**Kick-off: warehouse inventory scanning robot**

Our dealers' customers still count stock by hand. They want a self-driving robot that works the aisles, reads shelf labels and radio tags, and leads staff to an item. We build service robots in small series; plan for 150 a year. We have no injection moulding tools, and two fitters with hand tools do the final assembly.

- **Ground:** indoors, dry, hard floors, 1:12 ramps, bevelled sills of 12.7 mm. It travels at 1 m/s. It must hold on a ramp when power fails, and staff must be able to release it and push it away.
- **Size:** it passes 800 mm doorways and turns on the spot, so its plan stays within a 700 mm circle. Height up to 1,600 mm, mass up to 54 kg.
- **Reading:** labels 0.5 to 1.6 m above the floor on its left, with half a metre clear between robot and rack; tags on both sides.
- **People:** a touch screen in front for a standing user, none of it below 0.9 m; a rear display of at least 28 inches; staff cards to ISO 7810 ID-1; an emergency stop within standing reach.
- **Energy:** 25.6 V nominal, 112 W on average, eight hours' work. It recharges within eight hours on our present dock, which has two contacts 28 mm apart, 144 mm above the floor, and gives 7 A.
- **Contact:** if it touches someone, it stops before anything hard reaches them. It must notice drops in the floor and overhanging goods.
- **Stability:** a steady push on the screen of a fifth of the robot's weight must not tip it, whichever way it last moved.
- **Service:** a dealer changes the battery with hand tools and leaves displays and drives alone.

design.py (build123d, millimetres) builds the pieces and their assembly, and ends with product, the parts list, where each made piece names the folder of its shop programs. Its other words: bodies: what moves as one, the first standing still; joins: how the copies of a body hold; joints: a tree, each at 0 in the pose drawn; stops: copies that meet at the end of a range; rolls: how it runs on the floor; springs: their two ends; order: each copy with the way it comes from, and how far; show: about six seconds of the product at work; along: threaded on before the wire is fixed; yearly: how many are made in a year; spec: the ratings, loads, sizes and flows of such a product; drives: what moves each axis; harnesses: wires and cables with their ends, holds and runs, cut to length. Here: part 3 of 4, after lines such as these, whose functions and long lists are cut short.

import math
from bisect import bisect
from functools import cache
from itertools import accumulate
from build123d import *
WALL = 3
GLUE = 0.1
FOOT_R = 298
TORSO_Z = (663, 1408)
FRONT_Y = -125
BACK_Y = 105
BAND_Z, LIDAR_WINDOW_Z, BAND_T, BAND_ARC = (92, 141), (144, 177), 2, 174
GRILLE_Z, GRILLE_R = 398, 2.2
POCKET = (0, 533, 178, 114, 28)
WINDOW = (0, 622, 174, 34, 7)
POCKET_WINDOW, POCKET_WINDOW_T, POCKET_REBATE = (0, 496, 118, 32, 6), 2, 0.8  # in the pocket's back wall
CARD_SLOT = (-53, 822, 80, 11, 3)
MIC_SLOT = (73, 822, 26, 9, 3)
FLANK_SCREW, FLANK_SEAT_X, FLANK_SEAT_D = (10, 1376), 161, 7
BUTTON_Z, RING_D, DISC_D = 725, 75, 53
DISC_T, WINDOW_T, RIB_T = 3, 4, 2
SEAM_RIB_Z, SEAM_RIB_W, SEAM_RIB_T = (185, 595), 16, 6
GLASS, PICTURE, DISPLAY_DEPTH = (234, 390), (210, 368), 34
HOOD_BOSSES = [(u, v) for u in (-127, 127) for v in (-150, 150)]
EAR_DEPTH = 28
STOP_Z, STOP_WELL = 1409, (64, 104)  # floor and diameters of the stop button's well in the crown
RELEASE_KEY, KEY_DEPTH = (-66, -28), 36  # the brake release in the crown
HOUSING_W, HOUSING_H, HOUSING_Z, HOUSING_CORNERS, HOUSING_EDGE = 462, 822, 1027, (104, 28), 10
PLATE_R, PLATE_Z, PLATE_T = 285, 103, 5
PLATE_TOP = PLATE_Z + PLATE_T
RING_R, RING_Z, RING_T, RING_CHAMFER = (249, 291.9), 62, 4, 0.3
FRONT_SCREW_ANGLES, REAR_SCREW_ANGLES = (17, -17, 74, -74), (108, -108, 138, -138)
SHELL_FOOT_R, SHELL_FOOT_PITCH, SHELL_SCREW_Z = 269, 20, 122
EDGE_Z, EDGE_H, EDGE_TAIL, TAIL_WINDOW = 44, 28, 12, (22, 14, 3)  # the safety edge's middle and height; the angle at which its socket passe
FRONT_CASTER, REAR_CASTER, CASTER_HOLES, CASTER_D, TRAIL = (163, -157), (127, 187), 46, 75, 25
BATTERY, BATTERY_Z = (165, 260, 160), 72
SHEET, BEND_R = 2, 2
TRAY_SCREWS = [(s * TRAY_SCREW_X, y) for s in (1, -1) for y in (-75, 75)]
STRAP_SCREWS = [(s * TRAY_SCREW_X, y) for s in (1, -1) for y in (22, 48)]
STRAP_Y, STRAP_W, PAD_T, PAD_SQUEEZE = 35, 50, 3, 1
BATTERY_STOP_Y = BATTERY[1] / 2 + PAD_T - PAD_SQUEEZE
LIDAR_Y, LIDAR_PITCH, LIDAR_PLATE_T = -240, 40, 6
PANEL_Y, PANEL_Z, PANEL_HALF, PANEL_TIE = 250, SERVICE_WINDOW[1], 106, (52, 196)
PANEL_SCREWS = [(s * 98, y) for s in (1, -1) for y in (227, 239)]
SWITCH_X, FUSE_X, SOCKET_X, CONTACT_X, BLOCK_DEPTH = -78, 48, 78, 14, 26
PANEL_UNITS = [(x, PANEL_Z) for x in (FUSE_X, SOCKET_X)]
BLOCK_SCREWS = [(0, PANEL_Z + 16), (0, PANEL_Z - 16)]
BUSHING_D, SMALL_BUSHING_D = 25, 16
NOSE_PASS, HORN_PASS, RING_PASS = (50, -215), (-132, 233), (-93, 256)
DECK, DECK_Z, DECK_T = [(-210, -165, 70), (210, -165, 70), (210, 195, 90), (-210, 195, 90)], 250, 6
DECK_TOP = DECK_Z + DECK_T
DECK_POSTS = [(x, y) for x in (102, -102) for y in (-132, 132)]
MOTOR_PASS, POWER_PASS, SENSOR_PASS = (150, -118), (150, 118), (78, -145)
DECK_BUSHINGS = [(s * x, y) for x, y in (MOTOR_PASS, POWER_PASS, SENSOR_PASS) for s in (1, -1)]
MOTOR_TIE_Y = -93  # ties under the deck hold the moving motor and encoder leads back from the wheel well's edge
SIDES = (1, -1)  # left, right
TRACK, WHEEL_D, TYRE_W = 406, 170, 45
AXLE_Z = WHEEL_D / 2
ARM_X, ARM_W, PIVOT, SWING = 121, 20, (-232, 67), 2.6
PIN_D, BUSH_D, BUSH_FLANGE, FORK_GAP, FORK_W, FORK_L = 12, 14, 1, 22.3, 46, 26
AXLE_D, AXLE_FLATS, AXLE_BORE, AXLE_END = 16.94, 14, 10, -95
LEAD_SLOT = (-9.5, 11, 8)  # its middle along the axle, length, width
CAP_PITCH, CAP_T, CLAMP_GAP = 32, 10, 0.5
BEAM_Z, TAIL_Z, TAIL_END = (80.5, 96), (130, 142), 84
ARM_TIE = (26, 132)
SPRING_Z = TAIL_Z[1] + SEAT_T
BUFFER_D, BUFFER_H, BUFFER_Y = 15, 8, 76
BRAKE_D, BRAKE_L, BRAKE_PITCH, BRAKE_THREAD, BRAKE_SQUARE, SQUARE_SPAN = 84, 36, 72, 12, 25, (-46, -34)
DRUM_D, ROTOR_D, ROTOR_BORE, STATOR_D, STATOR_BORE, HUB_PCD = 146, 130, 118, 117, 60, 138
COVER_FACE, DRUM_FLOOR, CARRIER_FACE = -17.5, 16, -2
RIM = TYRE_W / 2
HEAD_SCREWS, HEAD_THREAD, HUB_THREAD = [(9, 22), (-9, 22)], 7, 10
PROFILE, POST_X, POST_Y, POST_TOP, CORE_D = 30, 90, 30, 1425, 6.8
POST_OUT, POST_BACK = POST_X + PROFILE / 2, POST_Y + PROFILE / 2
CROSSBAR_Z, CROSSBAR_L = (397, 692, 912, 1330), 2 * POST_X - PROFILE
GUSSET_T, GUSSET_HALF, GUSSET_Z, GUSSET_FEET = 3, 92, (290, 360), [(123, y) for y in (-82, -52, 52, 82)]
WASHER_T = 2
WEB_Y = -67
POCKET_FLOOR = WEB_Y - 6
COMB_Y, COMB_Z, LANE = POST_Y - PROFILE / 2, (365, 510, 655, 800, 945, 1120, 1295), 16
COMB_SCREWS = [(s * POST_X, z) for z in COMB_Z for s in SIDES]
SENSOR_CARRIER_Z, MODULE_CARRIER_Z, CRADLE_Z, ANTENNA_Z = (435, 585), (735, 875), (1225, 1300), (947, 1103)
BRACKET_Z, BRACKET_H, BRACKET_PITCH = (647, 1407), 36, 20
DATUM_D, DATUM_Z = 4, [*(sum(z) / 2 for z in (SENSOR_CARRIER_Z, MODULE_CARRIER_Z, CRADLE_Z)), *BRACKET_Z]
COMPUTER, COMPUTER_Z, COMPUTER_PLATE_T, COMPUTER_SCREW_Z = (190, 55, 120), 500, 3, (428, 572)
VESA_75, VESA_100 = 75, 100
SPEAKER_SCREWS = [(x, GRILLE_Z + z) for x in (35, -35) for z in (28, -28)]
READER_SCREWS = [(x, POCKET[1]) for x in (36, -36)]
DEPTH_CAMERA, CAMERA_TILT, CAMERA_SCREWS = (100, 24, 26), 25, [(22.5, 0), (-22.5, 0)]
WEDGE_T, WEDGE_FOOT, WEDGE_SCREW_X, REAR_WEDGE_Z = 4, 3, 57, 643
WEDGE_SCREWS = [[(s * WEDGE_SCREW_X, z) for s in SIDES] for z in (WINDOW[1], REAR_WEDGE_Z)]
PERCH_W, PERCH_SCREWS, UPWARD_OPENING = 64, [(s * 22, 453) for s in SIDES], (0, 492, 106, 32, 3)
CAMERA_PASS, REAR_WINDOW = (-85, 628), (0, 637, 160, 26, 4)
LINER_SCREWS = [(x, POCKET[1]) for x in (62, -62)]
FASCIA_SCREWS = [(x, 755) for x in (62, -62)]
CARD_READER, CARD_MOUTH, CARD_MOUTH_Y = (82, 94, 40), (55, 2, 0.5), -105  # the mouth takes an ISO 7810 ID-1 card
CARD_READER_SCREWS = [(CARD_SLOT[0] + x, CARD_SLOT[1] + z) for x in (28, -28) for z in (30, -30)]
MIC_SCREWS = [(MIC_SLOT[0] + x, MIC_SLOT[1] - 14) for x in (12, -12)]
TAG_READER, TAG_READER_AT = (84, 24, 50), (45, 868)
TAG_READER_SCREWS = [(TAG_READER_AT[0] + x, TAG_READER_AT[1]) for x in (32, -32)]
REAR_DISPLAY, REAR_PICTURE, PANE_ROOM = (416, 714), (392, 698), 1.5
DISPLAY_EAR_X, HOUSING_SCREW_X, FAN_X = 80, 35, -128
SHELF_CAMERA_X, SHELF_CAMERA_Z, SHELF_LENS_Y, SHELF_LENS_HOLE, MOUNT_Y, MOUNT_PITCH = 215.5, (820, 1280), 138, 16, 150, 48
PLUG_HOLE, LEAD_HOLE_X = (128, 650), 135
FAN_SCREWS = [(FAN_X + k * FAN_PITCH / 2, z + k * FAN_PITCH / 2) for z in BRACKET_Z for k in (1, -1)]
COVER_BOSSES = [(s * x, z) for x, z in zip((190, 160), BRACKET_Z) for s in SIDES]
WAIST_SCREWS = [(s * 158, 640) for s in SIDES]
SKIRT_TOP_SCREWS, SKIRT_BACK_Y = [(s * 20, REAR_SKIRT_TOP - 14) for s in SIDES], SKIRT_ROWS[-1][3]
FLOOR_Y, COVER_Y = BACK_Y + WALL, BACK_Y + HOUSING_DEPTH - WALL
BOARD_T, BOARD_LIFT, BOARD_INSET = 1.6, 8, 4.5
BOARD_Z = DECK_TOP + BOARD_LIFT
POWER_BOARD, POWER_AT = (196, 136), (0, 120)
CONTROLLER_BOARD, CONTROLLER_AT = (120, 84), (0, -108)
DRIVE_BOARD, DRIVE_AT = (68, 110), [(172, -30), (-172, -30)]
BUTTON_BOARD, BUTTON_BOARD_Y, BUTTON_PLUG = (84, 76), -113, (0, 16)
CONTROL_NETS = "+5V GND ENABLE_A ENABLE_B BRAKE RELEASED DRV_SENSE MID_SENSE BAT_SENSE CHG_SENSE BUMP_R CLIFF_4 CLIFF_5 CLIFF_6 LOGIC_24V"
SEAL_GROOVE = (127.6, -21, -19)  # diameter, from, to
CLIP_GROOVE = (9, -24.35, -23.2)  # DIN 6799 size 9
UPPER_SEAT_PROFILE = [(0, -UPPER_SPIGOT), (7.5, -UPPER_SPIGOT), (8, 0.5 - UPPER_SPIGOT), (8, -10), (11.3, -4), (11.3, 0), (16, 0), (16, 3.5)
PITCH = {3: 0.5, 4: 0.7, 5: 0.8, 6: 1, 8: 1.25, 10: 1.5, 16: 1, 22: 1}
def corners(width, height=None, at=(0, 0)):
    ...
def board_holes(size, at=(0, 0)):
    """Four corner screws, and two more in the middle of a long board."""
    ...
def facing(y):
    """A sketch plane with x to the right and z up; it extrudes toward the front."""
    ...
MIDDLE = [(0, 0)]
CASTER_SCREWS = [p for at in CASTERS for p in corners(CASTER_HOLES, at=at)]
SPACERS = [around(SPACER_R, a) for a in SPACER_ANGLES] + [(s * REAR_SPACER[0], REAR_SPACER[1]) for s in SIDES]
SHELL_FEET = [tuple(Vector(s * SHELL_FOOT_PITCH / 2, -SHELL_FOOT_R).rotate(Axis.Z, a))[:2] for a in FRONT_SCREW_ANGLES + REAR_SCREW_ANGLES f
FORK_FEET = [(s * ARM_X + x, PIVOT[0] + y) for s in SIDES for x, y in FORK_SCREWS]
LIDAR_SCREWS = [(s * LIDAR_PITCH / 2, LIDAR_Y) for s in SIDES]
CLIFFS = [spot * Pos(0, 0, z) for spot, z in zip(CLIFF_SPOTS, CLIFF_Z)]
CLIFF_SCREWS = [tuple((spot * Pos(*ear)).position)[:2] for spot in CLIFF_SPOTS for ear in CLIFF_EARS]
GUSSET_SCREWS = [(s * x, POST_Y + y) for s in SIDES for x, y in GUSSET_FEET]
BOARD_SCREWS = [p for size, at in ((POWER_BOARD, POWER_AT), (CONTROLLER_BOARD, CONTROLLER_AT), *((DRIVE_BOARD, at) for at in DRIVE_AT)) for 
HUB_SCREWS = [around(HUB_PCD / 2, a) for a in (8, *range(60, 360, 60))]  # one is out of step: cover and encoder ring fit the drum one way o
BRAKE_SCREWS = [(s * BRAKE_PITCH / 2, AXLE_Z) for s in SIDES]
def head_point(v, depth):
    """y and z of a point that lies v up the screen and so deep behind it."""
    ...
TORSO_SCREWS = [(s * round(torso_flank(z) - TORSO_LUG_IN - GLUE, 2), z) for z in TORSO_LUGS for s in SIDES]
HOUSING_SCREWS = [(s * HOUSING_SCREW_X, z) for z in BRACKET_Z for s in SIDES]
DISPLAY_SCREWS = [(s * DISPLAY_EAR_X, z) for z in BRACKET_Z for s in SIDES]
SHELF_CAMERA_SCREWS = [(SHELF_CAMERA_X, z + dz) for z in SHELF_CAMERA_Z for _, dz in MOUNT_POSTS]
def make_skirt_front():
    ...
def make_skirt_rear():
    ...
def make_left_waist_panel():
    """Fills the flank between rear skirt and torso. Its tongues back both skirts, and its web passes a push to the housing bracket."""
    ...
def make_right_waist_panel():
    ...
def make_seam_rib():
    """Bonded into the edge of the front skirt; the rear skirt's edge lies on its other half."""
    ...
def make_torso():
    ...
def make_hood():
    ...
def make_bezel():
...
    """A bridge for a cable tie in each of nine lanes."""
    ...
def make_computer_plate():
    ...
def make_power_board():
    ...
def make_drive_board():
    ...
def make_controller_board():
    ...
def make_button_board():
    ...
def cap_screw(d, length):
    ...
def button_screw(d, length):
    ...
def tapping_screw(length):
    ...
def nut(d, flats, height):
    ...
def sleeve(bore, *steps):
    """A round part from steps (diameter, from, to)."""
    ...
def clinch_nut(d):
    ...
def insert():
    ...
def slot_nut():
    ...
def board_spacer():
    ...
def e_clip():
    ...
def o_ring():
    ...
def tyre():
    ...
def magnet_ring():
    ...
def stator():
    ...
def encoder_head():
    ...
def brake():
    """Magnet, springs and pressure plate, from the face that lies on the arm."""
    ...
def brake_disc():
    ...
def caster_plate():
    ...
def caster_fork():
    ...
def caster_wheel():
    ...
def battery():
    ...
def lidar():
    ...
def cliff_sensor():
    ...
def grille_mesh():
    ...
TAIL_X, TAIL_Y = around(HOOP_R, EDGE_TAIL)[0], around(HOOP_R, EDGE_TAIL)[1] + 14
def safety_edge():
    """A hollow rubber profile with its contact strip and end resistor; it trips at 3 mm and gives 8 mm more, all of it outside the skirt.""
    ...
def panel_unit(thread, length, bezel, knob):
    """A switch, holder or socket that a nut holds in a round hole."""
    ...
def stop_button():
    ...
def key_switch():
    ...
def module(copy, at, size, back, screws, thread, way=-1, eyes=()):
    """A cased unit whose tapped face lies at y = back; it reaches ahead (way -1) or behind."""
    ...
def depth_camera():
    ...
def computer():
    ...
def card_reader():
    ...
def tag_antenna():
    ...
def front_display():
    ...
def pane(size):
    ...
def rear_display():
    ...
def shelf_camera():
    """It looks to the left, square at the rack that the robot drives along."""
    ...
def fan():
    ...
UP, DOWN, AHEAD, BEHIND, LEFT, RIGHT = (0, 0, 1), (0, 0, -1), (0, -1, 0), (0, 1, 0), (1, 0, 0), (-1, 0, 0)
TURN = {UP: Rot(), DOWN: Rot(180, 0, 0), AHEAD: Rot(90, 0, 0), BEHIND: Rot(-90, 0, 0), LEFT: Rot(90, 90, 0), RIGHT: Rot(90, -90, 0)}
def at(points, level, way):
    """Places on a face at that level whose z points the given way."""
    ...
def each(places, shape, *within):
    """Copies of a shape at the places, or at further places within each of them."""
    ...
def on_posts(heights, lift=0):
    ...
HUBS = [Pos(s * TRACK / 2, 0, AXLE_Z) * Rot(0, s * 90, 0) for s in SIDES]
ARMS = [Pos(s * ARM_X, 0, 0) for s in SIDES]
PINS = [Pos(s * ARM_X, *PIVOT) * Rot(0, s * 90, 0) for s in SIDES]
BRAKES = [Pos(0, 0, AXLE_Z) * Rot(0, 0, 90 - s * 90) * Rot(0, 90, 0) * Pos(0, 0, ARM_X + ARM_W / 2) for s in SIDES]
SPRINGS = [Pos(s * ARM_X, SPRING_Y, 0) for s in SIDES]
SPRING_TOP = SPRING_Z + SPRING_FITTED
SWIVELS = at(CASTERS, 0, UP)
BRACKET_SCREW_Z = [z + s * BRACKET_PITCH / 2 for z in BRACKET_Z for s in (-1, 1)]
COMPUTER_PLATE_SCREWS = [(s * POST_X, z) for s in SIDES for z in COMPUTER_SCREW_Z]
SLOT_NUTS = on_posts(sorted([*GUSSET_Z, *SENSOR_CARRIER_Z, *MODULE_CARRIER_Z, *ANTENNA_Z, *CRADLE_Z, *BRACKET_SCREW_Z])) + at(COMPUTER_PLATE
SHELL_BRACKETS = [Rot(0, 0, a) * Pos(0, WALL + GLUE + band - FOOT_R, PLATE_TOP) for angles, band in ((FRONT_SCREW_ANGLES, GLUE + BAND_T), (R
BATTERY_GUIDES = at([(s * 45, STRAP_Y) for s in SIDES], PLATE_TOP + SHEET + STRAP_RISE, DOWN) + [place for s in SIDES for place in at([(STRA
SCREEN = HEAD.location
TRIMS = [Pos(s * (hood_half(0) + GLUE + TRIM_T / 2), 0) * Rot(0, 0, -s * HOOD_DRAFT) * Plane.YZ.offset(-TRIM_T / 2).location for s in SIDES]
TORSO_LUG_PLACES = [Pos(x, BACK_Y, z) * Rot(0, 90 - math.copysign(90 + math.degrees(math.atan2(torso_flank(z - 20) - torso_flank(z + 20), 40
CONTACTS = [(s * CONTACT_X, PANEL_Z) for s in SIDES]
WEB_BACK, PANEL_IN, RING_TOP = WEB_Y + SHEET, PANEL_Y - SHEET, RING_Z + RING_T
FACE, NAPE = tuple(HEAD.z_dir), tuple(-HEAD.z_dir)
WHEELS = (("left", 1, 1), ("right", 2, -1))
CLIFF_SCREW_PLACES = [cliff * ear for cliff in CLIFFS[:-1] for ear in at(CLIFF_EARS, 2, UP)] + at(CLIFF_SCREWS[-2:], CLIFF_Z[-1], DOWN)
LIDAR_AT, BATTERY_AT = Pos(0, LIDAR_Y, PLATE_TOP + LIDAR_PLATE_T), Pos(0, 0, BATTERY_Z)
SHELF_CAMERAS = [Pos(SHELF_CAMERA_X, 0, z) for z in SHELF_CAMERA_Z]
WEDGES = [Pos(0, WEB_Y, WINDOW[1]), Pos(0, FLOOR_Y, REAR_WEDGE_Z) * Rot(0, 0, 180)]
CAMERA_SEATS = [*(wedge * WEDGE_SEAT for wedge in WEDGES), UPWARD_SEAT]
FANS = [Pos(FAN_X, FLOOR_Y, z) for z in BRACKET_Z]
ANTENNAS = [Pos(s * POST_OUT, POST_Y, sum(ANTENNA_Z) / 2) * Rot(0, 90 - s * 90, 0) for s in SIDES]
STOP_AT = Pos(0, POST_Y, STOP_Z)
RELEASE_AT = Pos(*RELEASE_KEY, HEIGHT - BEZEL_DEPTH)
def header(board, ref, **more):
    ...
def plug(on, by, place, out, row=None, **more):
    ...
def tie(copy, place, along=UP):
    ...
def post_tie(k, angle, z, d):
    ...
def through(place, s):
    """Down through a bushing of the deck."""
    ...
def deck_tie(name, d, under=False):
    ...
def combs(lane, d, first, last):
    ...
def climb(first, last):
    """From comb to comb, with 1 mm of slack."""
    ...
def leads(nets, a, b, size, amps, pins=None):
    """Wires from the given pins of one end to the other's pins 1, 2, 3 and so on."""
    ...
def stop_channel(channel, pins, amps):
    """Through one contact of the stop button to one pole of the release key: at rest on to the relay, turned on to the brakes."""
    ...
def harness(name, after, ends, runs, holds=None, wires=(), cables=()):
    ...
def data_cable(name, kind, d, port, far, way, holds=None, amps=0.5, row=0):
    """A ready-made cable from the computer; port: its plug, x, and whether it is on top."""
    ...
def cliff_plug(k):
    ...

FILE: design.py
def depth_plug(k, out, **more):
    return plug(f"Depth camera-{k}", "USB-C", tuple((CAMERA_SEATS[k - 1] * Pos(-DEPTH_CAMERA[0] / 2, 0, DEPTH_CAMERA[2] / 2)).position), out, UP, **more)


def shelf_plug(k):
    return plug(f"Shelf camera-{k}", "USB-C", (SHELF_CAMERA_X - 5.5, FLOOR_Y + 8, SHELF_CAMERA_Z[k - 1]), RIGHT, UP, after="Shelf camera screw-1")


def to_shelf_camera(k):
    """Through the housing's floor, and on behind the rear display."""
    return [(LEAD_HOLE_X + x, FLOOR_Y + y, SHELF_CAMERA_Z[k - 1]) for x, y in ((-10, -16), (8, 5))]


def spade(copy, x, z):
    return plug(copy, "spade 6.3", (x, SPADE_Y, PANEL_Z + z), AHEAD, LEFT)


def behind_screen(u):
    return (u, *head_point(-120, DISPLAY_DEPTH))


POWER, CONTROLLER = "Power board-1", "Controller board-1"
BOARDS_DONE, COLUMN_DONE, BATTERY_DONE = "Board screw-1", "Cradle screw-4", "Panel screw-4"
PORT_Y, SPADE_Y = POST_BACK + 17, PANEL_Y - 38
REAR_PORT, DISPLAY_DONE = (145, HOUSING_Z - REAR_DISPLAY[1] / 2), "Rear display screw-1"  # the sockets lie in its lower edge, under the cover


def drive_harnesses(side, k, s):
    board, name, hub = f"Drive board-{k}", side.capitalize(), lambda along, y: (s * (TRACK / 2 + along), y, AXLE_Z)
    late = {"after": BOARDS_DONE, "fitted_in_place": True}
    on_arm = lambda d, aside: tie(f"Swing arm-{k}", (s * (ARM_X + aside), -70, CLAMP_Z - d / 2), (s * 0.5, -0.87, 0)) | {"after": f"Axle cap screw-{2 * k}"}
    under_deck = lambda d, aside: tie("Deck-1", (s * (MOTOR_PASS[0] + aside), MOTOR_TIE_Y, DECK_Z - d / 2 - 0.3), AHEAD) | {"after": BOARDS_DONE}
    can = "CANH CANL GND LOGIC_24V NODE" if s > 0 else "CANH CANL GND LOGIC_24V"
    return [
        harness(f"{name} motor", f"Encoder screw-{2 * k}", {"coils": plug(f"Stator-{k}", "lead", hub(LEAD_SLOT[0] + 1, -STATOR_BORE / 2), BEHIND, UP, pitch=1.8), "drive": header(board, "J2", **late)},
                [{"via": ["coils", 200, hub(-11, -8), hub(-22, -1.7), hub(AXLE_END - 4, -1.7), (s * 98, -12, 83), (s * 103, -34, 76), (s * 114, -53, 75), "arm", 225, (s * 138, -86, 79), (s * 148, -88, 100), (s * 140, -62, 160), (s * 148, -60, 228), "deck", 135, *through((MOTOR_PASS[0] + 3, MOTOR_PASS[1]), s)[::-1], (s * 162, -95, 302), "drive"], "cover": "twisted"}],
                {"arm": on_arm(3.7, 3), "deck": under_deck(3.7, 1)}, leads("U V W", "drive", "coils", "AWG18 PTFE flex", 4.7)),
        harness(f"{name} encoder", f"Encoder screw-{2 * k}", {"head": plug(f"Encoder head-{k}", "lead", hub(LEAD_SLOT[0], HEAD_SCREWS[0][1] - 5), AHEAD, UP, pitch=0.8), "drive": header(board, "J3", **late)},
                [{"via": ["head", 195, hub(-11, 7), hub(-22, 2.2), hub(AXLE_END - 6, 2.2), (s * 93, -10, 83), (s * 97, -34, 76), (s * 108, -53, 75), "arm", 230, (s * 130, -89, 76), (s * 142, -91, 100), (s * 135, -62, 160), (s * 143, -60, 226), "deck", 215 + s * 5, *through((MOTOR_PASS[0] - 4, MOTOR_PASS[1]), s)[::-1], (s * 155, -70, 315), "drive"], "cover": "twisted"}],
                {"arm": on_arm(2.6, -3), "deck": under_deck(2.6, -2)}, leads("+5V GND ENC_A ENC_B HALL_U HALL_V HALL_W", "drive", "head", "AWG28 PTFE flex", 0.02)),
        harness(f"{name} supply", BOARDS_DONE, {"power": header(POWER, f"J{2 + k}"), "drive": header(board, "J1")},
                [["power", 180 if s > 0 else 245, (s * 110, 152, 305), (s * 178, 130, 272), "deck", 115, (s * 178, 45, 305), "drive"]], {"deck": deck_tie(side, 5)}, leads(f"GND DRIVE_{k}>VDRV", "power", "drive", "AWG16 silicone", 4.7)),
        harness(f"{name} brake", BOARDS_DONE, {"power": header(POWER, f"J{11 + k}", keyed="length"), "coil": plug(f"Brake-{k}", "lead", (s * (ARM_X + 18), 0, AXLE_Z + BRAKE_D / 2), UP, LEFT, pitch=1.8)},
                [{"via": ["coil", 38, (s * 138, 8, 140), "arm", 165, (s * 146, 55, 135), (s * 150, 95, 150), (s * 116, 120, 180), "post", 207 - s * 12, *through((POWER_PASS[0] + 2, POWER_PASS[1] - 6), s)[::-1], (s * 120, 103, 312 - s * 7), "power"], "cover": "twisted"}],
                {"arm": tie(f"Swing arm-{k}", (s * (ARM_X + ARM_W / 2 + 2), ARM_TIE[0], ARM_TIE[1] + 5), BEHIND), "post": post_tie(2 * k, s * 40, 205, 2.8)}, leads("BRAKE_24V BRAKE_LOW", "power", "coil", "AWG22 flex", 0.5)),
        harness(f"{name} CAN", BOARDS_DONE, {"controller": header(CONTROLLER, f"J{1 + k}"), "drive": header(board, "J4")},
                [{"via": ["controller", 180 - s * 20, (s * 105, -80, 298), "drive"], "cover": "twisted"}], wires=leads(can, "controller", "drive", "AWG26", 0.1)),
        harness(f"{name} cliff", BOARDS_DONE, {"controller": header(CONTROLLER, f"J{4 + k}", keyed="length"), "sensor": cliff_plug(1 + k)},
                [["controller", 205, (s * 60, -148, 292), *through((SENSOR_PASS[0] + 4, SENSOR_PASS[1] - 4), s), "post", 150, (s * 135, -146, 124), (s * 205, -114, 118), "sensor"]], {"post": post_tie(2 * k - 1, s * 20, 145, 2)}, leads(f"+5V GND CLIFF_{1 + k}", "controller", "sensor", "AWG26", 0.02)),
        harness(f"{name} antenna", COLUMN_DONE, {"reader": plug("Tag reader-1", "SMA", (TAG_READER_AT[0] - 12 + s * 18, WEB_BACK + 12, TAG_READER_AT[1] + TAG_READER[2] / 2), UP, keyed="labelled"), "antenna": plug(f"Tag antenna-{k}", "SMA", tuple((ANTENNAS[k - 1] * Pos(0, -50, -50)).position), (-s, 0, 0))},
                [["reader", 100 if s > 0 else 230, "antenna"]], cables=[{"kind": "coax", "d": 2.6, "from": "reader", "to": "antenna"}]),
    ]


HARNESSES = [
    *(h for wheel in WHEELS for h in drive_harnesses(*wheel)),
    harness("Battery", BATTERY_DONE,
            {"power": header(POWER, "J1", keyed="gender"), "pack": plug("Battery-1", "XT60", (20, BATTERY[1] / 2, 205), BEHIND, LEFT), "in": spade("Fuse holder-1", FUSE_X, 4), "out": spade("Fuse holder-1", FUSE_X, -4)},
            [["power", 235, (-118, 132, 328), *through((POWER_PASS[0] - 1, POWER_PASS[1] + 5), -1), "post"], ["post", 190, (-92, 165, 170), (-20, 185, 195), "pack"], ["post", 220, (-90, 165, 150), (10, 172, 132), "out"], ["pack", 95, (42, 178, 180), "in"]],
            {"post": post_tie(4, -170, 195, 9.2)},
            [["GND", "power.1", "pack.1", "AWG12 silicone black", 15], ["PACK", "pack.2", "in.1", "AWG12 silicone red", 15], ["FUSED", "out.1", "power.2", "AWG12 silicone red", 15]]),
    harness("Switches", BATTERY_DONE,
            {"power": header(POWER, "J10", keyed="gender"), "in": spade("Main switch-1", SWITCH_X, 5), "out": spade("Main switch-1", SWITCH_X, -5)},
            [["power", 230, (-116, 116, 325), *through((POWER_PASS[0] - 4, POWER_PASS[1] - 3), -1), "post"], ["post", 95, (-105, 165, 150), "in"], ["post", 110, (-108, 160, 138), "out"]],
            {"post": post_tie(4, -105, 180, 9.2)},
            [["FUSED", "power.2", "in.1", "AWG12 silicone red", 15], ["+24V", "out.1", "power.1", "AWG12 silicone orange", 15]]),
    harness("Charge", "Contact nut-4",
            {"power": header(POWER, "J2", after=BATTERY_DONE), "socket": plug("Charging socket-1", "solder", (SOCKET_X, PANEL_Y - 18, PANEL_Z), AHEAD, LEFT, pitch=6), **{pole: plug(f"Dock contact-{k}", "ring M5", (x, PANEL_Y - 4.7, z), UP, AHEAD) for k, (pole, (x, z)) in enumerate(zip(("plus", "minus"), CONTACTS), 1)}},
            [{"via": ["power", 170, (72, 196, 310), (62, 222, 262), "panel"], "cover": "braid"}, ["panel", 80, (66, 218, 160), "socket"], ["panel", 75, (40, 238, 176), (22, 242, 178), "plus"], ["panel", 115, (38, 232, 174), (-4, 238, 182), "minus"]],
            {"panel": tie("Service panel-1", (PANEL_TIE[0], PANEL_IN - 3.6, PANEL_TIE[1]))},
            [*leads("CHG GND", "power", "socket", "AWG18 silicone", 7), ["DOCK", "power.3", "plus.1", "AWG18 silicone red", 7], ["GND", "power.4", "minus.1", "AWG18 silicone black", 7]]),
    harness("Control", BOARDS_DONE, {"power": header(POWER, "J7"), "controller": header(CONTROLLER, "J1")}, [{"via": ["power", 160, (-27, -4, 294), "controller"], "cover": "ties"}], wires=leads(CONTROL_NETS, "power", "controller", "AWG24", 0.9)),
    harness("Front sensors", BOARDS_DONE,
            {"controller": header(CONTROLLER, "J4"), "sensor": cliff_plug(1), "edge": plug("Bumper switch-1", "JST PH 2", (TAIL_X, TAIL_Y, EDGE_Z), BEHIND, LEFT)},
            [{"via": ["controller", 215, (40, -138, 302), *through((SENSOR_PASS[0] - 3, SENSOR_PASS[1] + 3), 1), "post", 185, (*NOSE_PASS, 120), (*NOSE_PASS, 98), (50, -242, 94), "spacer"], "cover": "sleeve"}, ["spacer", 70, (30, -246, 72), (8, -243, 71), "sensor"], ["spacer", 85, (52, -237, 68), (60, -240, 48), "edge"]],
            {"post": post_tie(1, -20, 170, 3.6), "spacer": tie("Ring spacer-1", (SPACERS[0][0], SPACERS[0][1] + 8.1, 83))},
            leads("+5V GND CLIFF_1", "controller", "sensor", "AWG26", 0.02) + leads("BUMP_F GND", "controller", "edge", "AWG26", 0.001, (4, 5))),
    harness("Rear sensors", BOARDS_DONE, {"power": header(POWER, "J9"), "sensor": cliff_plug(5), "tail": cliff_plug(6), "edge": plug("Bumper switch-2", "JST PH 2", (-TAIL_X, -TAIL_Y, EDGE_Z), AHEAD, LEFT)},
            [{"via": ["power", 225, (-130, 92, 300), *through((POWER_PASS[0] + 7, POWER_PASS[1] + 3), -1), "deck"], "cover": "sleeve"}, ["deck", 175, (-168, 172, 215), (-184, 146, 130), "sensor"],
             {"via": ["deck", 235, (-145, 195, 210), (*HORN_PASS, 120), (*HORN_PASS, 98), (-114, 241, 94), "spacer"], "cover": "sleeve"}, ["spacer", 90, (*RING_PASS, 70), (*RING_PASS, 55), (-70, 250, 44), "edge"], ["spacer", 145, (*RING_PASS, 70), (*RING_PASS, 55), (-60, 248, 54), (-12, 242, 57), "tail"]],
            {"deck": deck_tie("rear right", 4.2, True), "spacer": tie("Ring spacer-6", (SPACERS[5][0] + 8.1, SPACERS[5][1], 83))},
            leads("+5V GND CLIFF_5", "power", "sensor", "AWG26", 0.02) + leads("BUMP_R GND", "power", "edge", "AWG26", 0.001, (4, 5)) + leads("+5V GND CLIFF_6", "power", "tail", "AWG26", 0.02, (6, 7, 8))),

    harness("Rear cliff", BOARDS_DONE, {"power": header(POWER, "J11"), "sensor": cliff_plug(4)},
            [["power", 195, (130, 98, 298), *through((POWER_PASS[0] + 6, POWER_PASS[1] + 3), 1), "deck", 175, (168, 172, 215), (184, 146, 130), "sensor"]], {"deck": deck_tie("rear left", 2.3, True)}, leads("+5V GND CLIFF_4", "power", "sensor", "AWG26", 0.02)),
    harness("Lidar", COLUMN_DONE,
            {"power": header(POWER, "J8"), "pc": plug("Computer-1", "RJ45", (-45, PORT_Y + 10, COMPUTER_Z - COMPUTER[2] / 2), DOWN, LEFT), "supply": plug("Lidar-1", "JST XH 2", (12, LIDAR_Y + 25, 130), BEHIND, LEFT), "data": plug("Lidar-1", "RJ45", (-10, LIDAR_Y + 25, 130), BEHIND, LEFT)},
            [["power", 120, (-60, 30, 285), "deck"], ["pc", 220, (-55, 50, 330), "deck"], ["deck", 210, (-80, -115, 288), *through((SENSOR_PASS[0] - 2, SENSOR_PASS[1] + 1), -1), "post"], ["post", 150, (-50, -160, 140), "data"], ["post", 175, (-30, -160, 152), "supply"]],
            {"deck": deck_tie("lidar", 5.5), "post": post_tie(3, 30, 205, 5.5)}, leads("+12V GND", "power", "supply", "AWG24", 0.35), [{"kind": "Cat6", "d": 3.8, "from": "pc", "to": "data"}]),
    harness("Computer supply", COLUMN_DONE, {"power": header(POWER, "J5"), "pc": plug("Computer-1", "pluggable 5.08 2", (-70, PORT_Y + 10, COMPUTER_Z - COMPUTER[2] / 2), DOWN, LEFT)}, [{"via": ["power", 155, "pc"], "cover": "twisted"}], wires=leads("PC_24V GND", "power", "pc", "AWG20", 1)),
    harness("Speaker", COLUMN_DONE, {"controller": header(CONTROLLER, "J8"), "box": plug("Speaker-1", "JST XH 2", (40, -106, GRILLE_Z - 42), DOWN, LEFT)}, [{"via": ["controller", 85, "box"], "cover": "twisted"}], wires=leads("SPK_P SPK_N", "controller", "box", "AWG24", 0.5)),
    harness("Audio", COLUMN_DONE, {"pc": plug("Computer-1", "jack", (62, PORT_Y, COMPUTER_Z - COMPUTER[2] / 2), DOWN), "controller": header(CONTROLLER, "J9")}, [["pc", 265, (58, 40, 340), (46, -85, 315), "controller"]],
            cables=[{"kind": "2x0.14 screened cable", "d": 2.8, "from": "pc", "to": "controller", "cores": [["LINE", "1", "1", "white", 0.001], ["LINE_RTN", "2", "2", "brown", 0.001]]}]),
    harness("Button", COLUMN_DONE, {"controller": header(CONTROLLER, "J7"), "button": header("Button board-1", "J1")},
            [{"via": ["controller", 135, (0, -30, 320), *climb(1, 3), 220, (-5, 0, 770), (0, -45, 760), "button"], "cover": "sleeve"}], combs(0, 3.4, 1, 3), leads("+5V GND TOUCH RING", "controller", "button", "AWG26", 0.1)),
    harness("Column", COLUMN_DONE,
            {"power": header(POWER, "J6"), "front": plug("Front display-1", "barrel", behind_screen(20), NAPE), "rear": plug("Rear display-1", "Micro-Fit 2x1", (PLUG_HOLE[0] + 20, *REAR_PORT), DOWN, LEFT, after=DISPLAY_DONE),
             **{f"fan{k}": plug(f"Fan-{k}", "JST PH 2", (FAN_X, FLOOR_Y, z), AHEAD, LEFT) for k, z in enumerate(BRACKET_Z, 1)}, "stop": plug("Stop button-1", "JST XH 4", (0, POST_Y, STOP_Z - 36), DOWN, LEFT), "key": plug("Brake release switch-1", "JST XH 6", (*RELEASE_KEY, RELEASE_AT.position.Z - KEY_DEPTH), DOWN, LEFT)},
            [{"via": ["power", 110, *climb(1, 7)], "cover": "braid"}, ["comb3", 330, (8, 8, 715), (0, 50, 735), (-120, 75, 695), "fan1"], ["comb5", 230, (18, -50, 1040), "front"], ["comb3", 340, (22, 8, 715), (30, 50, 725), (120, 80, 700), (137, 90, 655), (138, 112, 648), (145, 135, 645), "rear"], ["comb7", 305, (-10, 6, 1350), (-55, 55, 1368), (-125, 70, 1375), "fan2"], {"via": ["comb7", 90, (10, 9, 1342), "stop"], "cover": "sleeve"}, {"via": ["comb7", 145, (-20, -14, 1340), "key"], "cover": "sleeve"}],
            combs(1, 7.1, 1, 3) | combs(1, 6, 4, 5) | combs(1, 5.3, 6, 7),
            [*leads("+12V GND", "power", "front", "AWG22", 1.2, (1, 8)), *leads("LCD_24V GND", "power", "rear", "AWG22", 1.2, (2, 9)), *leads("+12V GND", "power", "fan1", "AWG24", 0.1, (3, 10)), *leads("+12V GND", "power", "fan2", "AWG24", 0.1, (4, 11)), *stop_channel("A", (5, 12, 7), 0.04), *stop_channel("B", (6, 13, 14), 1)]),
    data_cable("Controller USB", "USB cable", 3.5, ("USB-A", 42, -1), header(CONTROLLER, "J10"), [200, (38, 35, 310)], amps=0.01),
    data_cable("Card reader USB", "USB cable", 3.5, ("USB-A", -72, 1), plug("Card reader-1", "USB-B", (-64, -22, CARD_SLOT[1] - CARD_READER[2] / 2), DOWN, LEFT), [95, "comb3", 132], combs(-4, 3.5, 3, 3), 0.2),
    data_cable("Rear video", "HDMI cable", 5, ("HDMI", 46, 1), plug("Rear display-1", "HDMI", (PLUG_HOLE[0] - 1, *REAR_PORT), DOWN, LEFT, exit=AHEAD, after=DISPLAY_DONE), [185, (70, 72, 614), (110, 70, 622), (126, 88, 648)], amps=0.05, row=1),
    data_cable("Front video", "HDMI cable", 5, ("HDMI", -40, 1), plug("Front display-1", "HDMI", behind_screen(-45), NAPE, LEFT), [95, *climb(3, 5), 220], combs(-2, 5, 3, 5), 0.05),
    data_cable("Touch USB", "USB cable", 3.5, ("USB-A", -24, 1), plug("Front display-1", "USB-B", behind_screen(-15), NAPE, LEFT), [95, *climb(3, 5), 225], combs(-1, 3.5, 3, 5), 0.1),
    data_cable("Front depth USB", "USB cable", 3.5, ("USB-A", -8, 1), depth_plug(1, RIGHT), [230, (-8, 12, 622), (-45, -25, 626), (CAMERA_PASS[0], WEB_Y + 5, CAMERA_PASS[1])]),
    data_cable("Upward depth USB", "USB cable", 3.5, ("USB-A", -56, 1), depth_plug(3, RIGHT), [180, (-52, 36, 622), "comb2", 140, (-68, 0, 468), (-94, -32, 478)], combs(-3, 3.5, 2, 2)),
    data_cable("Rear depth USB", "USB cable", 3.5, ("USB-A", 72, 1), depth_plug(2, LEFT, after="Wedge screw-4"), [170, (95, 84, 606), (118, 90, 628), (121, 108, 642), (110, 134, 650)], row=1),
    data_cable("Lower camera USB", "USB cable", 3.5, ("USB-A", 8, 1), shelf_plug(1), [250, (14, 72, 640), (50, 56, 700), "comb4", 220, (66, 50, 840), *to_shelf_camera(1)], {"comb4": tie("Cable comb-4", (4 * LANE, COMB_Y + 2.1, COMB_Z[3]))}, 0.4),
    data_cable("Upper camera USB", "USB cable", 3.5, ("USB-A", 24, 1), shelf_plug(2), [95, *climb(3, 6), 300, (55, 45, 1220), *to_shelf_camera(2)], combs(2, 3.5, 3, 6), 0.4),
    data_cable("Code reader USB", "USB cable", 3.5, ("USB-A", 40, 1), plug("Code reader-1", "USB-C", (32, WEB_BACK + 20, POCKET[1] + 23), UP, LEFT), [150, (40, 10, 620)], amps=0.3),
    data_cable("Tag reader USB", "USB cable", 3.5, ("USB-A", 56, 1), plug("Tag reader-1", "USB-C", (TAG_READER_AT[0], WEB_BACK + TAG_READER[1], TAG_READER_AT[1] - 10), BEHIND, LEFT), [95, *climb(3, 4), 80], combs(3, 3.5, 3, 4), 0.8),
    data_cable("Microphone USB", "USB cable", 3.5, ("USB-A", 72, 1), plug("Microphone-1", "USB-C", (MIC_SLOT[0], WEB_Y, MIC_SLOT[1]), BEHIND, LEFT), [95, "comb3", 205], combs(4, 3.5, 3, 3), 0.06),
]

if __name__ == "__main__":
    assembly = Compound(children=[
        Pos(0, 0, PLATE_Z) * make_base_plate(),  # Base plate-1
        *each(at(CASTER_SCREWS, PLATE_TOP, UP), clinch_nut(6)),  # Caster nut
        *each(at([NOSE_PASS], PLATE_TOP, UP) + at(DECK_BUSHINGS, DECK_TOP, UP), sleeve(21, (BUSHING_D, -8, 0), (28, 0, 1.5))),  # Cable bushing
        *each(at([HORN_PASS], PLATE_TOP, UP) + at([RING_PASS], RING_TOP, UP), sleeve(13, (SMALL_BUSHING_D, -6, 0), (19, 0, 1.5))),  # Small bushing
        *each([Pos(s * ARM_X, *PIVOT) * Rot(0, 0, 90 - s * 90) * TURN[DOWN] for s in SIDES], make_pivot_block()),  # Pivot block
        *each(at(FORK_FEET, PLATE_TOP, UP), cap_screw(5, 16)),  # Pivot block screw
        *each(at(DECK_POSTS, PLATE_TOP, UP), make_deck_post()),  # Deck post
        *each(at(DECK_POSTS, PLATE_Z, DOWN) + at(DECK_POSTS, DECK_TOP, UP), cap_screw(6, 16)),  # Deck post screw
        Pos(0, LIDAR_Y, PLATE_TOP) * make_lidar_plate(),  # Lidar plate-1
        LIDAR_AT * lidar(),  # Lidar-1
        *each(at(LIDAR_SCREWS, PLATE_Z, DOWN), cap_screw(3, 16)),  # Lidar screw
        *each(SWIVELS, caster_plate()),  # Caster plate
        *each(SWIVELS, caster_fork()),  # Caster fork
        *each(SWIVELS, caster_wheel(), Pos(0, TRAIL, CASTER_D / 2) * Rot(0, 90, 0)),  # Caster wheel
        *each(at(CASTER_SCREWS, PLATE_Z - 3, DOWN), cap_screw(6, 16)),  # Caster screw
        Pos(0, 0, RING_Z) * make_bumper_ring(),  # Bumper ring-1
        Location() * make_bumper_hoop(),  # Bumper hoop-1
        *each(at(SPACERS, RING_TOP, UP), make_ring_spacer()),  # Ring spacer
        *each(at(SPACERS, RING_Z, DOWN) + at(SPACERS, PLATE_TOP, UP), cap_screw(5, 16)),  # Ring screw
        *each(CLIFFS, cliff_sensor()),  # Cliff sensor
        *each(CLIFF_SCREW_PLACES, button_screw(3, 6)),  # Cliff sensor screw
        *each(at(CLIFF_SCREWS[-2:], RING_Z, DOWN), board_spacer()),  # Cliff spacer
        *each([Rot(), Rot(0, 0, 180)], safety_edge()),  # Bumper switch
        *each([Rot(0, 0, 180), Rot()], make_bumper()),  # Bumper
        *each(HUBS, make_axle()),  # Axle
        *each(HUBS, make_stator_carrier()),  # Stator carrier
        *each(HUBS, stator()),  # Stator
        *each(HUBS, encoder_head()),  # Encoder head
        *each(HUBS, button_screw(3, 8), *at(HEAD_SCREWS, CARRIER_FACE - 3, DOWN)),  # Encoder screw
        *each(HUBS, make_drum()),  # Drum
        *each(HUBS, magnet_ring()),  # Rotor
        *each(HUBS, tyre()),  # Tyre
        *each(HUBS, sleeve(12, (17.1, 0, 8)), Pos(0, 0, DRUM_FLOOR)),  # Drum bearing inner
        *each(HUBS, sleeve(17.2, (28, 0, 8)), Pos(0, 0, DRUM_FLOOR)),  # Drum bearing outer
        *each(HUBS, make_hub_cover()),  # Hub cover
        *each(HUBS, sleeve(17, (22.8, 0, 10)), Pos(0, 0, COVER_FACE - 10)),  # Cover bearing inner
        *each(HUBS, sleeve(22.9, (35, 0, 10)), Pos(0, 0, COVER_FACE - 10)),  # Cover bearing outer
        *each(HUBS, sleeve(38, (54, 0, 2.5)), Pos(0, 0, COVER_FACE)),  # Encoder ring
        *each(HUBS, o_ring(), Pos(0, 0, sum(SEAL_GROOVE[1:]) / 2)),  # Hub seal
        *each(HUBS, button_screw(4, 12), *at(HUB_SCREWS, -RIM - 4, DOWN)),  # Hub screw
        *each(HUBS, sleeve(8, (14, -1.5, 0), (AXLE_BORE - 0.1, 0, 5)), Pos(0, 0, AXLE_END)),  # Axle grommet
        *each(BRAKES, brake()),  # Brake
        *each(BRAKES, brake_disc()),  # Brake disc
        *each(BRAKES, button_screw(4, 30), *at([(0, y) for y, _ in BRAKE_SCREWS], -ARM_W, DOWN)),  # Brake screw
        *each(ARMS, make_swing_arm()),  # Swing arm
        *each(PINS, sleeve(PIN_D + 0.03, (BUSH_D, -8, 0), (20, 0, BUSH_FLANGE)), Pos(0, 0, ARM_W / 2), Pos(0, 0, -ARM_W / 2) * TURN[DOWN]),  # Pivot bush
        *each(ARMS, make_axle_cap(), Pos(0, 0, CLAMP_Z - CLAMP_GAP - CAP_T)),  # Axle cap
        *each(ARMS, cap_screw(6, 25), *at(CAP_SCREWS, CLAMP_Z - CLAMP_GAP - CAP_T, DOWN)),  # Axle cap screw
        *each(SPRINGS, make_lower_spring_seat(), Pos(0, 0, TAIL_Z[1])),  # Lower spring seat
        *each(SPRINGS, cap_screw(6, 25), *at(MIDDLE, TAIL_Z[0], DOWN)),  # Seat screw
        *each(PINS, make_pivot_pin()),  # Pivot pin
        *each(PINS, e_clip(), Pos(0, 0, CLIP_GROOVE[1] + 0.03) * Rot(0, 0, -90)),  # Pivot clip
        *each(ARMS, sleeve(0, (4, -6, 0), (BUFFER_D, 0, BUFFER_H)), Pos(0, BUFFER_Y, PLATE_TOP)),  # Droop buffer
        *each(SPRINGS, make_spring(), Pos(0, 0, SPRING_Z)),  # Spring
        *each(SPRINGS, make_upper_spring_seat(), Pos(0, 0, SPRING_TOP)),  # Upper spring seat
        *each(SPRINGS, sleeve(0, (4, -6, 0), (BUFFER_D, 0, BUFFER_H)), *at(MIDDLE, SPRING_TOP + UPPER_SEAT_PROFILE[0][1], DOWN)),  # Bump buffer
        *each(SPRINGS, nut(10, 16, 5), Pos(0, 0, DECK_Z - 5)),  # Preload nut
        *each(SPRINGS, nut(10, 16, 5), Pos(0, 0, DECK_TOP + GUSSET_T)),  # Lock nut
        BATTERY_AT * make_battery_tray(),  # Battery tray-1
        *each(at(TRAY_SCREWS, PLATE_TOP + SHEET, UP), button_screw(4, 8)),  # Tray screw
        BATTERY_AT * battery(),  # Battery-1
        Pos(0, STRAP_Y, PLATE_TOP + SHEET) * make_battery_strap(),  # Battery strap-1
        *each(BATTERY_GUIDES, make_battery_guide()),  # Battery guide
        *each(at([(0, PLATE_TOP + 16)], BATTERY_STOP_Y, AHEAD), make_battery_pad()),  # Battery pad
        *each(at(STRAP_SCREWS, PLATE_TOP + 2 * SHEET, UP), button_screw(4, 10)),  # Strap screw
        Location() * make_service_panel(),  # Service panel-1
        *each(at(PANEL_SCREWS, PLATE_TOP + SHEET, UP), button_screw(4, 8)),  # Panel screw
        *each(at([(SWITCH_X, PANEL_Z)], PANEL_Y, BEHIND), panel_unit(22, 38, 28, (19, 14))),  # Main switch
        *each(at([(FUSE_X, PANEL_Z)], PANEL_Y, BEHIND), panel_unit(16, 38, 20, (16, 14))),  # Fuse holder
        *each(at([(SOCKET_X, PANEL_Z)], PANEL_Y, BEHIND), panel_unit(16, 18, 20, (15, 9))),  # Charging socket
        RELEASE_AT * key_switch(),  # Brake release switch-1
        *each(at(PANEL_UNITS, PANEL_IN, AHEAD), nut(16, 19, 3)),  # Panel nut
        *each(at([(SWITCH_X, PANEL_Z)], PANEL_IN, AHEAD) + at([(0, POST_Y)], STOP_Z - WALL, DOWN) + at([RELEASE_KEY], RELEASE_AT.position.Z - WALL, DOWN), nut(22, 26, 4)),  # Switch nut
        Pos(0, PANEL_Y, PANEL_Z) * make_contact_block(),  # Contact block-1
        *each(at(BLOCK_SCREWS, PANEL_IN, AHEAD), tapping_screw(9.5)),  # Block screw
        *each(at(CONTACTS, PANEL_Y + BLOCK_DEPTH, BEHIND), make_dock_contact()),  # Dock contact
        *each(at(CONTACTS, PANEL_Y, AHEAD) + at(CONTACTS, PANEL_Y - 5.5, AHEAD), nut(5, 8, 4.7)),  # Contact nut
        Pos(0, 0, DECK_Z) * make_deck(),  # Deck-1
        *each(at([(s * POST_X, POST_Y) for s in SIDES], DECK_TOP, UP), make_column_post()),  # Column post
        *each(at([(s * POST_X, POST_Y) for s in SIDES], DECK_Z, DOWN), cap_screw(8, 20)),  # Column screw
        *each(SLOT_NUTS, slot_nut()),  # Slot nut
        *each(on_posts(DATUM_Z), sleeve(2.4, (DATUM_D, -21, 3))),  # Datum pin
        *each(at([(POST_Y, z) for z in CROSSBAR_Z], 0, LEFT), make_crossbar()),  # Crossbar
        *each(on_posts(CROSSBAR_Z), sleeve(8.4, (24, 0, WASHER_T))),  # Crossbar washer
        *each(on_posts(CROSSBAR_Z, WASHER_T), button_screw(8, 45)),  # Crossbar screw
        *each([Pos(0, POST_Y, DECK_TOP)], make_gusset(), Rot(), Rot(0, 0, 180)),  # Gusset
        *each(on_posts(GUSSET_Z, GUSSET_T), button_screw(5, 10)),  # Gusset screw
        *each(at(GUSSET_SCREWS, DECK_TOP + GUSSET_T, UP), button_screw(4, 10)),  # Gusset foot screw
        *each(at([(0, z) for z in COMB_Z], COMB_Y, AHEAD), make_cable_comb()),  # Cable comb
        *each(at(COMB_SCREWS, COMB_Y - SHEET, AHEAD), button_screw(5, 10)),  # Comb screw
        *each(at(BOARD_SCREWS, DECK_TOP, UP), board_spacer()),  # Board spacer
        Pos(*POWER_AT, BOARD_Z) * make_power_board(),  # Power board-1
        Pos(*CONTROLLER_AT, BOARD_Z) * make_controller_board(),  # Controller board-1
        *each(at(DRIVE_AT, BOARD_Z, UP), make_drive_board()),  # Drive board
        *each(at(BOARD_SCREWS, BOARD_Z + BOARD_T, UP), button_screw(3, 6)),  # Board screw
        Location() * make_sensor_carrier(),  # Sensor carrier-1
        *each(on_posts(SENSOR_CARRIER_Z, SHEET), button_screw(5, 10)),  # Sensor carrier screw
        Location() * module("Speaker-1", (0, GRILLE_Z), (100, 48, 84), WEB_Y, SPEAKER_SCREWS, 4, eyes=[(0, 0, 70)]),  # Speaker-1
        *each(at(SPEAKER_SCREWS, WEB_BACK, BEHIND), button_screw(4, 8)),  # Speaker screw
        Location() * module("Code reader-1", POCKET[:2], (84, 40, 46), WEB_BACK, READER_SCREWS, 3, 1, [(0, 0, 26)]),  # Code reader-1
        *each(at(READER_SCREWS, WEB_Y, AHEAD), button_screw(3, 8)),  # Code reader screw
        *each(WEDGES, make_camera_wedge()),  # Camera wedge
        Location() * make_camera_perch(),  # Camera perch-1
        *each(at(PERCH_SCREWS, WEB_BACK, AHEAD), insert()),  # Perch insert
        *each(at(PERCH_SCREWS, WEB_Y, AHEAD), button_screw(4, 10)),  # Perch screw
        *each(CAMERA_SEATS, depth_camera()),  # Depth camera
        *each(CAMERA_SEATS, button_screw(3, 8), *at(CAMERA_SCREWS, -WEDGE_T, DOWN)),  # Depth camera screw
        *each(WEDGES, cap_screw(3, 12), *at([(s * WEDGE_SCREW_X, 0) for s in SIDES], -WEDGE_FOOT, AHEAD)),  # Wedge screw
        Location() * make_module_carrier(),  # Module carrier-1
        *each(on_posts(MODULE_CARRIER_Z, SHEET), button_screw(5, 10)),  # Module carrier screw
        Location() * card_reader(),  # Card reader-1
        *each(at(CARD_READER_SCREWS, WEB_BACK, BEHIND), button_screw(4, 8)),  # Card reader screw
        Location() * module("Microphone-1", (MIC_SLOT[0], MIC_SLOT[1] - 4), (34, 49, 34), WEB_Y, MIC_SCREWS, 3, eyes=[(-6, 4, 3), (6, 4, 3)]),  # Microphone-1
        *each(at(MIC_SCREWS, WEB_BACK, BEHIND), button_screw(3, 8)),  # Microphone screw
        Location() * module("Tag reader-1", TAG_READER_AT, TAG_READER, WEB_BACK, TAG_READER_SCREWS, 3, 1),  # Tag reader-1
        *each(at(TAG_READER_SCREWS, WEB_Y, AHEAD), button_screw(3, 8)),  # Tag reader screw
        *each(at([(0, COMPUTER_Z)], POST_BACK, BEHIND), make_computer_plate()),  # Computer plate
        Location() * computer(),  # Computer-1
        *each(at(corners(VESA_75, at=(0, COMPUTER_Z)), POST_BACK, AHEAD), button_screw(4, 8)),  # Computer screw
        *each(at(COMPUTER_PLATE_SCREWS, POST_BACK + COMPUTER_PLATE_T, BEHIND), button_screw(5, 10)),  # Computer plate screw
        *each(ANTENNAS, tag_antenna()),  # Tag antenna
        *each(on_posts(ANTENNA_Z, 3), button_screw(5, 10)),  # Antenna screw
        *each([Pos(0, 0, z) for z in BRACKET_Z], make_housing_bracket()),  # Housing bracket
        *each(on_posts(BRACKET_SCREW_Z, SHEET), button_screw(5, 10)),  # Bracket screw
        *each(at(DISPLAY_SCREWS, BACK_Y - SHEET, AHEAD), clinch_nut(5)),  # Display nut
        *each(at(HOUSING_SCREWS, BACK_Y - SHEET, AHEAD), clinch_nut(4)),  # Housing nut
        *each(at(WEDGE_SCREWS[0], WEB_BACK, BEHIND) + at(WEDGE_SCREWS[1], BACK_Y - SHEET, AHEAD), clinch_nut(3)),  # Camera nut
        SCREEN * make_display_cradle(),  # Display cradle-1
        *each(on_posts(CRADLE_Z, SHEET), button_screw(5, 10)),  # Cradle screw
        SCREEN * front_display(),  # Front display-1
        SCREEN * pane(PICTURE),  # Front LCD-1
        *each([SCREEN], button_screw(4, 8), *at(corners(VESA_100), -DISPLAY_DEPTH - SHEET, DOWN)),  # Front display screw
        Location() * make_hood(),  # Hood-1
        SCREEN * make_bezel(),  # Bezel-1
        Location() * make_crown(),  # Crown-1
        *each(TRIMS, make_trim_strip()),  # Trim strip
        *each([SCREEN], make_hood_boss(), *at(HOOD_BOSSES, -EAR_DEPTH, DOWN)),  # Hood boss
        *each([SCREEN], insert(), *at(HOOD_BOSSES, -EAR_DEPTH, DOWN)),  # Hood insert
        *each([SCREEN], button_screw(4, 10), *at(HOOD_BOSSES, -EAR_DEPTH - 2, DOWN)),  # Hood screw
        Location() * make_skirt_front(),  # Skirt front-1
        Location() * make_skirt_rear(),  # Skirt rear-1
        Location() * make_service_surround(),  # Service surround-1
        *each([Rot(), Rot(0, 0, 180)], make_seam_rib(), facing(SEAM_RIB_T / 2).location),  # Seam rib
        *each(SHELL_BRACKETS, make_shell_bracket()),  # Shell bracket
        *each(SHELL_BRACKETS, clinch_nut(4), *at([(0, SHELL_SCREW_Z - PLATE_TOP)], SHEET, BEHIND)),  # Shell nut
        *each(at(SHELL_FEET, PLATE_TOP + SHEET, UP), button_screw(4, 8)),  # Shell bracket screw
        *each([Rot(0, 0, a) for a in FRONT_SCREW_ANGLES], button_screw(4, 8), *at([(0, SHELL_SCREW_Z)], WALL + GLUE - FOOT_R, AHEAD)),  # Band screw
        *each([Rot(0, 0, a) for a in REAR_SCREW_ANGLES], button_screw(4, 8), *at([(0, SHELL_SCREW_Z)], -FOOT_R, AHEAD)),  # Skirt screw
        *each(at(SKIRT_TOP_SCREWS, SKIRT_BACK_Y, BEHIND), button_screw(4, 10)),  # Skirt top screw
        Pos(0, 0, BAND_Z[0]) * make_foot_band(),  # Foot band-1
        Pos(0, 0, LIDAR_WINDOW_Z[0]) * make_lidar_window(),  # Lidar window-1
        Location() * grille_mesh(),  # Grille mesh-1
        Location() * make_pocket_liner(),  # Pocket liner-1
        *each(at(LINER_SCREWS, WEB_BACK, BEHIND), clinch_nut(4)),  # Liner nut
        *each(at(LINER_SCREWS, POCKET_FLOOR, AHEAD), button_screw(4, 12)),  # Liner screw
        *each(at([WINDOW[:2]], FRONT_Y + 5.5, AHEAD) + at([REAR_WINDOW[:2]], COVER_Y - GLUE, AHEAD), make_camera_window()),  # Camera window
        *each(at([POCKET_WINDOW[:2]], POCKET_FLOOR + POCKET_REBATE - GLUE, AHEAD), make_pocket_window()),  # Pocket window
        Location() * make_torso(),  # Torso-1
        *each([place for s in SIDES for place in at([FLANK_SCREW], s * FLANK_SEAT_X, (s, 0, 0))], tapping_screw(9.5)),  # Flank screw
        Pos(0, 0, TORSO_Z[0] - RIB_T - GLUE) * make_waist_rib(),  # Waist rib-1
        Location() * make_fascia(),  # Fascia-1
        *each(at(FASCIA_SCREWS, WEB_Y, BEHIND), insert()),  # Fascia insert
        *each(at(FASCIA_SCREWS, WEB_BACK, BEHIND), button_screw(4, 10)),  # Fascia screw
        *each(at([(0, BUTTON_Z)], FRONT_Y, AHEAD), make_light_ring()),  # Light ring
        *each(at([(0, BUTTON_Z)], FRONT_Y + 2.55, AHEAD), make_touch_disc()),  # Touch disc
        *each(at([(0, BUTTON_Z)], BUTTON_BOARD_Y, AHEAD), sleeve(0, (10, 0, 9.4))),  # Touch pad
        *each(at([(0, BUTTON_Z)], BUTTON_BOARD_Y + BOARD_T, AHEAD), make_button_board()),  # Button board
        *each(at(board_holes(BUTTON_BOARD, (0, BUTTON_Z)), BUTTON_BOARD_Y + BOARD_T, BEHIND), tapping_screw(8)),  # Button board screw
        *each(TORSO_LUG_PLACES, make_torso_lug()),  # Torso lug
        *each(at(TORSO_SCREWS, BACK_Y, BEHIND), insert()),  # Torso insert

        Location() * make_left_waist_panel(),  # Left waist panel-1
        Location() * make_right_waist_panel(),  # Right waist panel-1
        *each(at(WAIST_SCREWS, BACK_Y, BEHIND), insert()),  # Waist insert
        *each(at(TORSO_SCREWS + WAIST_SCREWS, FLOOR_Y, BEHIND), button_screw(4, 10)),  # Torso screw
        Location() * make_rear_housing(),  # Rear housing-1
        *each(at(HOUSING_SCREWS, FLOOR_Y, BEHIND), button_screw(4, 10)),  # Housing screw
        Location() * make_housing_lug(),  # Housing lug-1
        *each(at(SKIRT_TOP_SCREWS, SKIRT_BACK_Y - WALL - GLUE, BEHIND), insert()),  # Lug insert
        *each(FANS, fan()),  # Fan
        *each(at(FAN_SCREWS, FLOOR_Y + 10, BEHIND), cap_screw(3, 16)),  # Fan screw
        *each(at(FAN_SCREWS, BACK_Y, AHEAD), nut(3, 5.5, 2.4)),  # Fan nut
        *each(at(COVER_BOSSES, COVER_Y, BEHIND), make_cover_boss()),  # Cover boss
        *each(at(COVER_BOSSES, COVER_Y, BEHIND), insert()),  # Cover insert
        Location() * rear_display(),  # Rear display-1
        *each(at([(0, HOUSING_Z)], COVER_Y, BEHIND), pane(REAR_PICTURE)),  # Rear LCD
        *each(at(DISPLAY_SCREWS, FLOOR_Y + 3, BEHIND), button_screw(5, 12)),  # Rear display screw
        *each(SHELF_CAMERAS, make_camera_mount()),  # Camera mount
        *each(at(SHELF_CAMERA_SCREWS, MOUNT_Y, BEHIND), insert()),  # Camera insert
        *each(SHELF_CAMERAS, shelf_camera()),  # Shelf camera
        *each(at(SHELF_CAMERA_SCREWS, MOUNT_Y + 3, BEHIND), button_screw(4, 10)),  # Shelf camera screw
        facing(COVER_Y + WALL).location * make_rear_cover(),  # Rear cover-1
        *each(at(COVER_BOSSES, COVER_Y + WALL, BEHIND), button_screw(4, 10)),  # Cover screw
        STOP_AT * stop_button(),  # Stop button-1
    ])


# ================================================================ product
def made(name, material, finish, **more):
    return {name: {"folder": name.lower().replace(" ", "_"), "material": material, "finish": finish, **more}}


def bought(name, what, grams, finish="black plastic", material="ABS", **more):
    return {name: {"bought": what, "grams": grams, "finish": finish, "material": material, **more}}


def thread(d, start, end, points=MIDDLE, axis="Z", male=False):
    k = "XYZ".index(axis)
    return [{"male": male, "d": d, "pitch": PITCH[d], "from": [*p[:k], start, *p[k:]], "to": [*p[:k], end, *p[k:]]} for p in points]


def copies(name, last, first=1):
    return [f"{name}-{k}" for k in range(first, last + 1)]


def share(name, count, k):
    """The k-th set of so many copies."""
    return copies(name, count * k, count * (k - 1) + 1)


def put(names, way=None, travel=40):
    return {"put": [names] if isinstance(names, str) else names, **({"from": list(way), "travel": travel} if way else {})}


def group(name, steps, way, travel):
    return [{"group": name, "steps": steps}, put("@" + name, way, travel)]


def both_sides(name, count):
    return [put(share(name, count, 1), LEFT, 60), put(share(name, count, 2), RIGHT, 60)]


ALU, SHEET_ALU, STEEL = "aluminium 6061-T6", "aluminium 5052-H32", "steel DC01"
WHITE, DARK, BLACK = "#dcdedc plastic", "#20262a plastic", "black plastic"
MOTOR = "frameless outer-rotor BLDC motor kit 130 x 20, 24 V 120 W, 5 Nm rated, 12 Nm peak"
CASTER = "swivel caster 75 mm, PU tread, double ball race, plate 60 x 60, 60 kg"
FRONT_MONITOR, REAR_MONITOR = "17 inch open-frame touch monitor 12 V 14 W", "32 inch open-frame LED monitor 24 V 30 W, wide-range input"
BRAKE = "spring-applied brake 84 x 36 for a 25 square hub, 4 Nm, 24 V 11 W"
BUFFER = "rubber buffer 15 x 8 with M4 stud"
HEX_SPACER, HEX_SPACER_THREADS = "hexagon spacer M3 x 8, male and female", thread(3, 0, -6, male=True) + thread(3, BOARD_LIFT, 2)
LOCKED = " with locking patch"
STANDARD = {
    "ISO4762 M3x12": ["Wedge screw"],
    "ISO4762 M3x16" + LOCKED: ["Lidar screw", "Fan screw"],
    "ISO4762 M5x16" + LOCKED: ["Pivot block screw", "Ring screw"],
    "ISO4762 M6x16" + LOCKED: ["Deck post screw", "Caster screw"],
    "ISO4762 M6x25" + LOCKED: ["Axle cap screw", "Seat screw"],
    "ISO4762 M8x20" + LOCKED: ["Column screw"],
    "ISO7380 M3x6": ["Cliff sensor screw", "Board screw"],
    "ISO7380 M3x8": ["Code reader screw", "Depth camera screw", "Microphone screw", "Tag reader screw"],
    "ISO7380 M3x8" + LOCKED: ["Encoder screw"],
    "ISO7380 M4x8": ["Speaker screw", "Card reader screw", "Computer screw", "Front display screw", "Skirt screw"],
    "ISO7380 M4x8" + LOCKED: ["Tray screw", "Panel screw", "Shell bracket screw"],
    "ISO7380 M4x10": ["Hood screw", "Fascia screw", "Torso screw", "Housing screw", "Cover screw", "Skirt top screw", "Shelf camera screw", "Perch screw"],
    "ISO7380 M4x10" + LOCKED: ["Strap screw", "Gusset foot screw"],
    "ISO7380 M4x12" + LOCKED: ["Hub screw"],
    "ISO7380 M4x30" + LOCKED: ["Brake screw"],
    "ISO7380 M5x10": ["Gusset screw", "Comb screw", "Sensor carrier screw", "Module carrier screw", "Computer plate screw", "Antenna screw", "Bracket screw", "Cradle screw"],
    "ISO7380 M5x12": ["Rear display screw"],
    "ISO7380 M8x45" + LOCKED: ["Crossbar screw"],
    "TAPPING 2.9x8": ["Button board screw"],
    "TAPPING 2.9x9.5": ["Block screw", "Flank screw"],
    "ISO4032 M3": ["Fan nut"],
    "ISO4032 M5": ["Contact nut"],
    "ISO4035 M10": ["Preload nut", "Lock nut"],
    "CLINCH M3": ["Camera nut"],
    "CLINCH M4": ["Housing nut", "Shell nut", "Liner nut"],
    "CLINCH M5": ["Display nut"],
    "CLINCH M6": ["Caster nut"],
    "INSERT M4x8": ["Hood insert", "Lug insert", "Fascia insert", "Torso insert", "Waist insert", "Cover insert", "Camera insert", "Perch insert"],
    "DIN6799 9": ["Pivot clip"],
    "ORING 127.3x1.5": ["Hub seal"],
    "BEARING 6001": ["Drum bearing inner", "Drum bearing outer"],
    "BEARING 6003": ["Cover bearing inner", "Cover bearing outer"],
}

PIECES = {
    **made("Skirt front", "ABS", WHITE),
    **made("Skirt rear", "ABS", WHITE),
    **made("Torso", "ABS", WHITE),
    **made("Bezel", "ABS", WHITE),
    **made("Hood", "ABS", DARK),
    **made("Crown", "PA12", DARK),
    **made("Trim strip", "acrylic", "#c9c36a plastic"),
    **made("Rear housing", "ABS", DARK),
    **made("Rear cover", "ABS", DARK),
    **made("Waist rib", "ABS", BLACK),
    **made("Foot band", "ABS", DARK),
    **made("Lidar window", "acrylic", BLACK),  # black, passes infrared
    **made("Bumper", "rubber EPDM", "black rubber"),
    **made("Pocket liner", "PA12", BLACK),
    **made("Camera window", "acrylic", BLACK),  # black, passes infrared
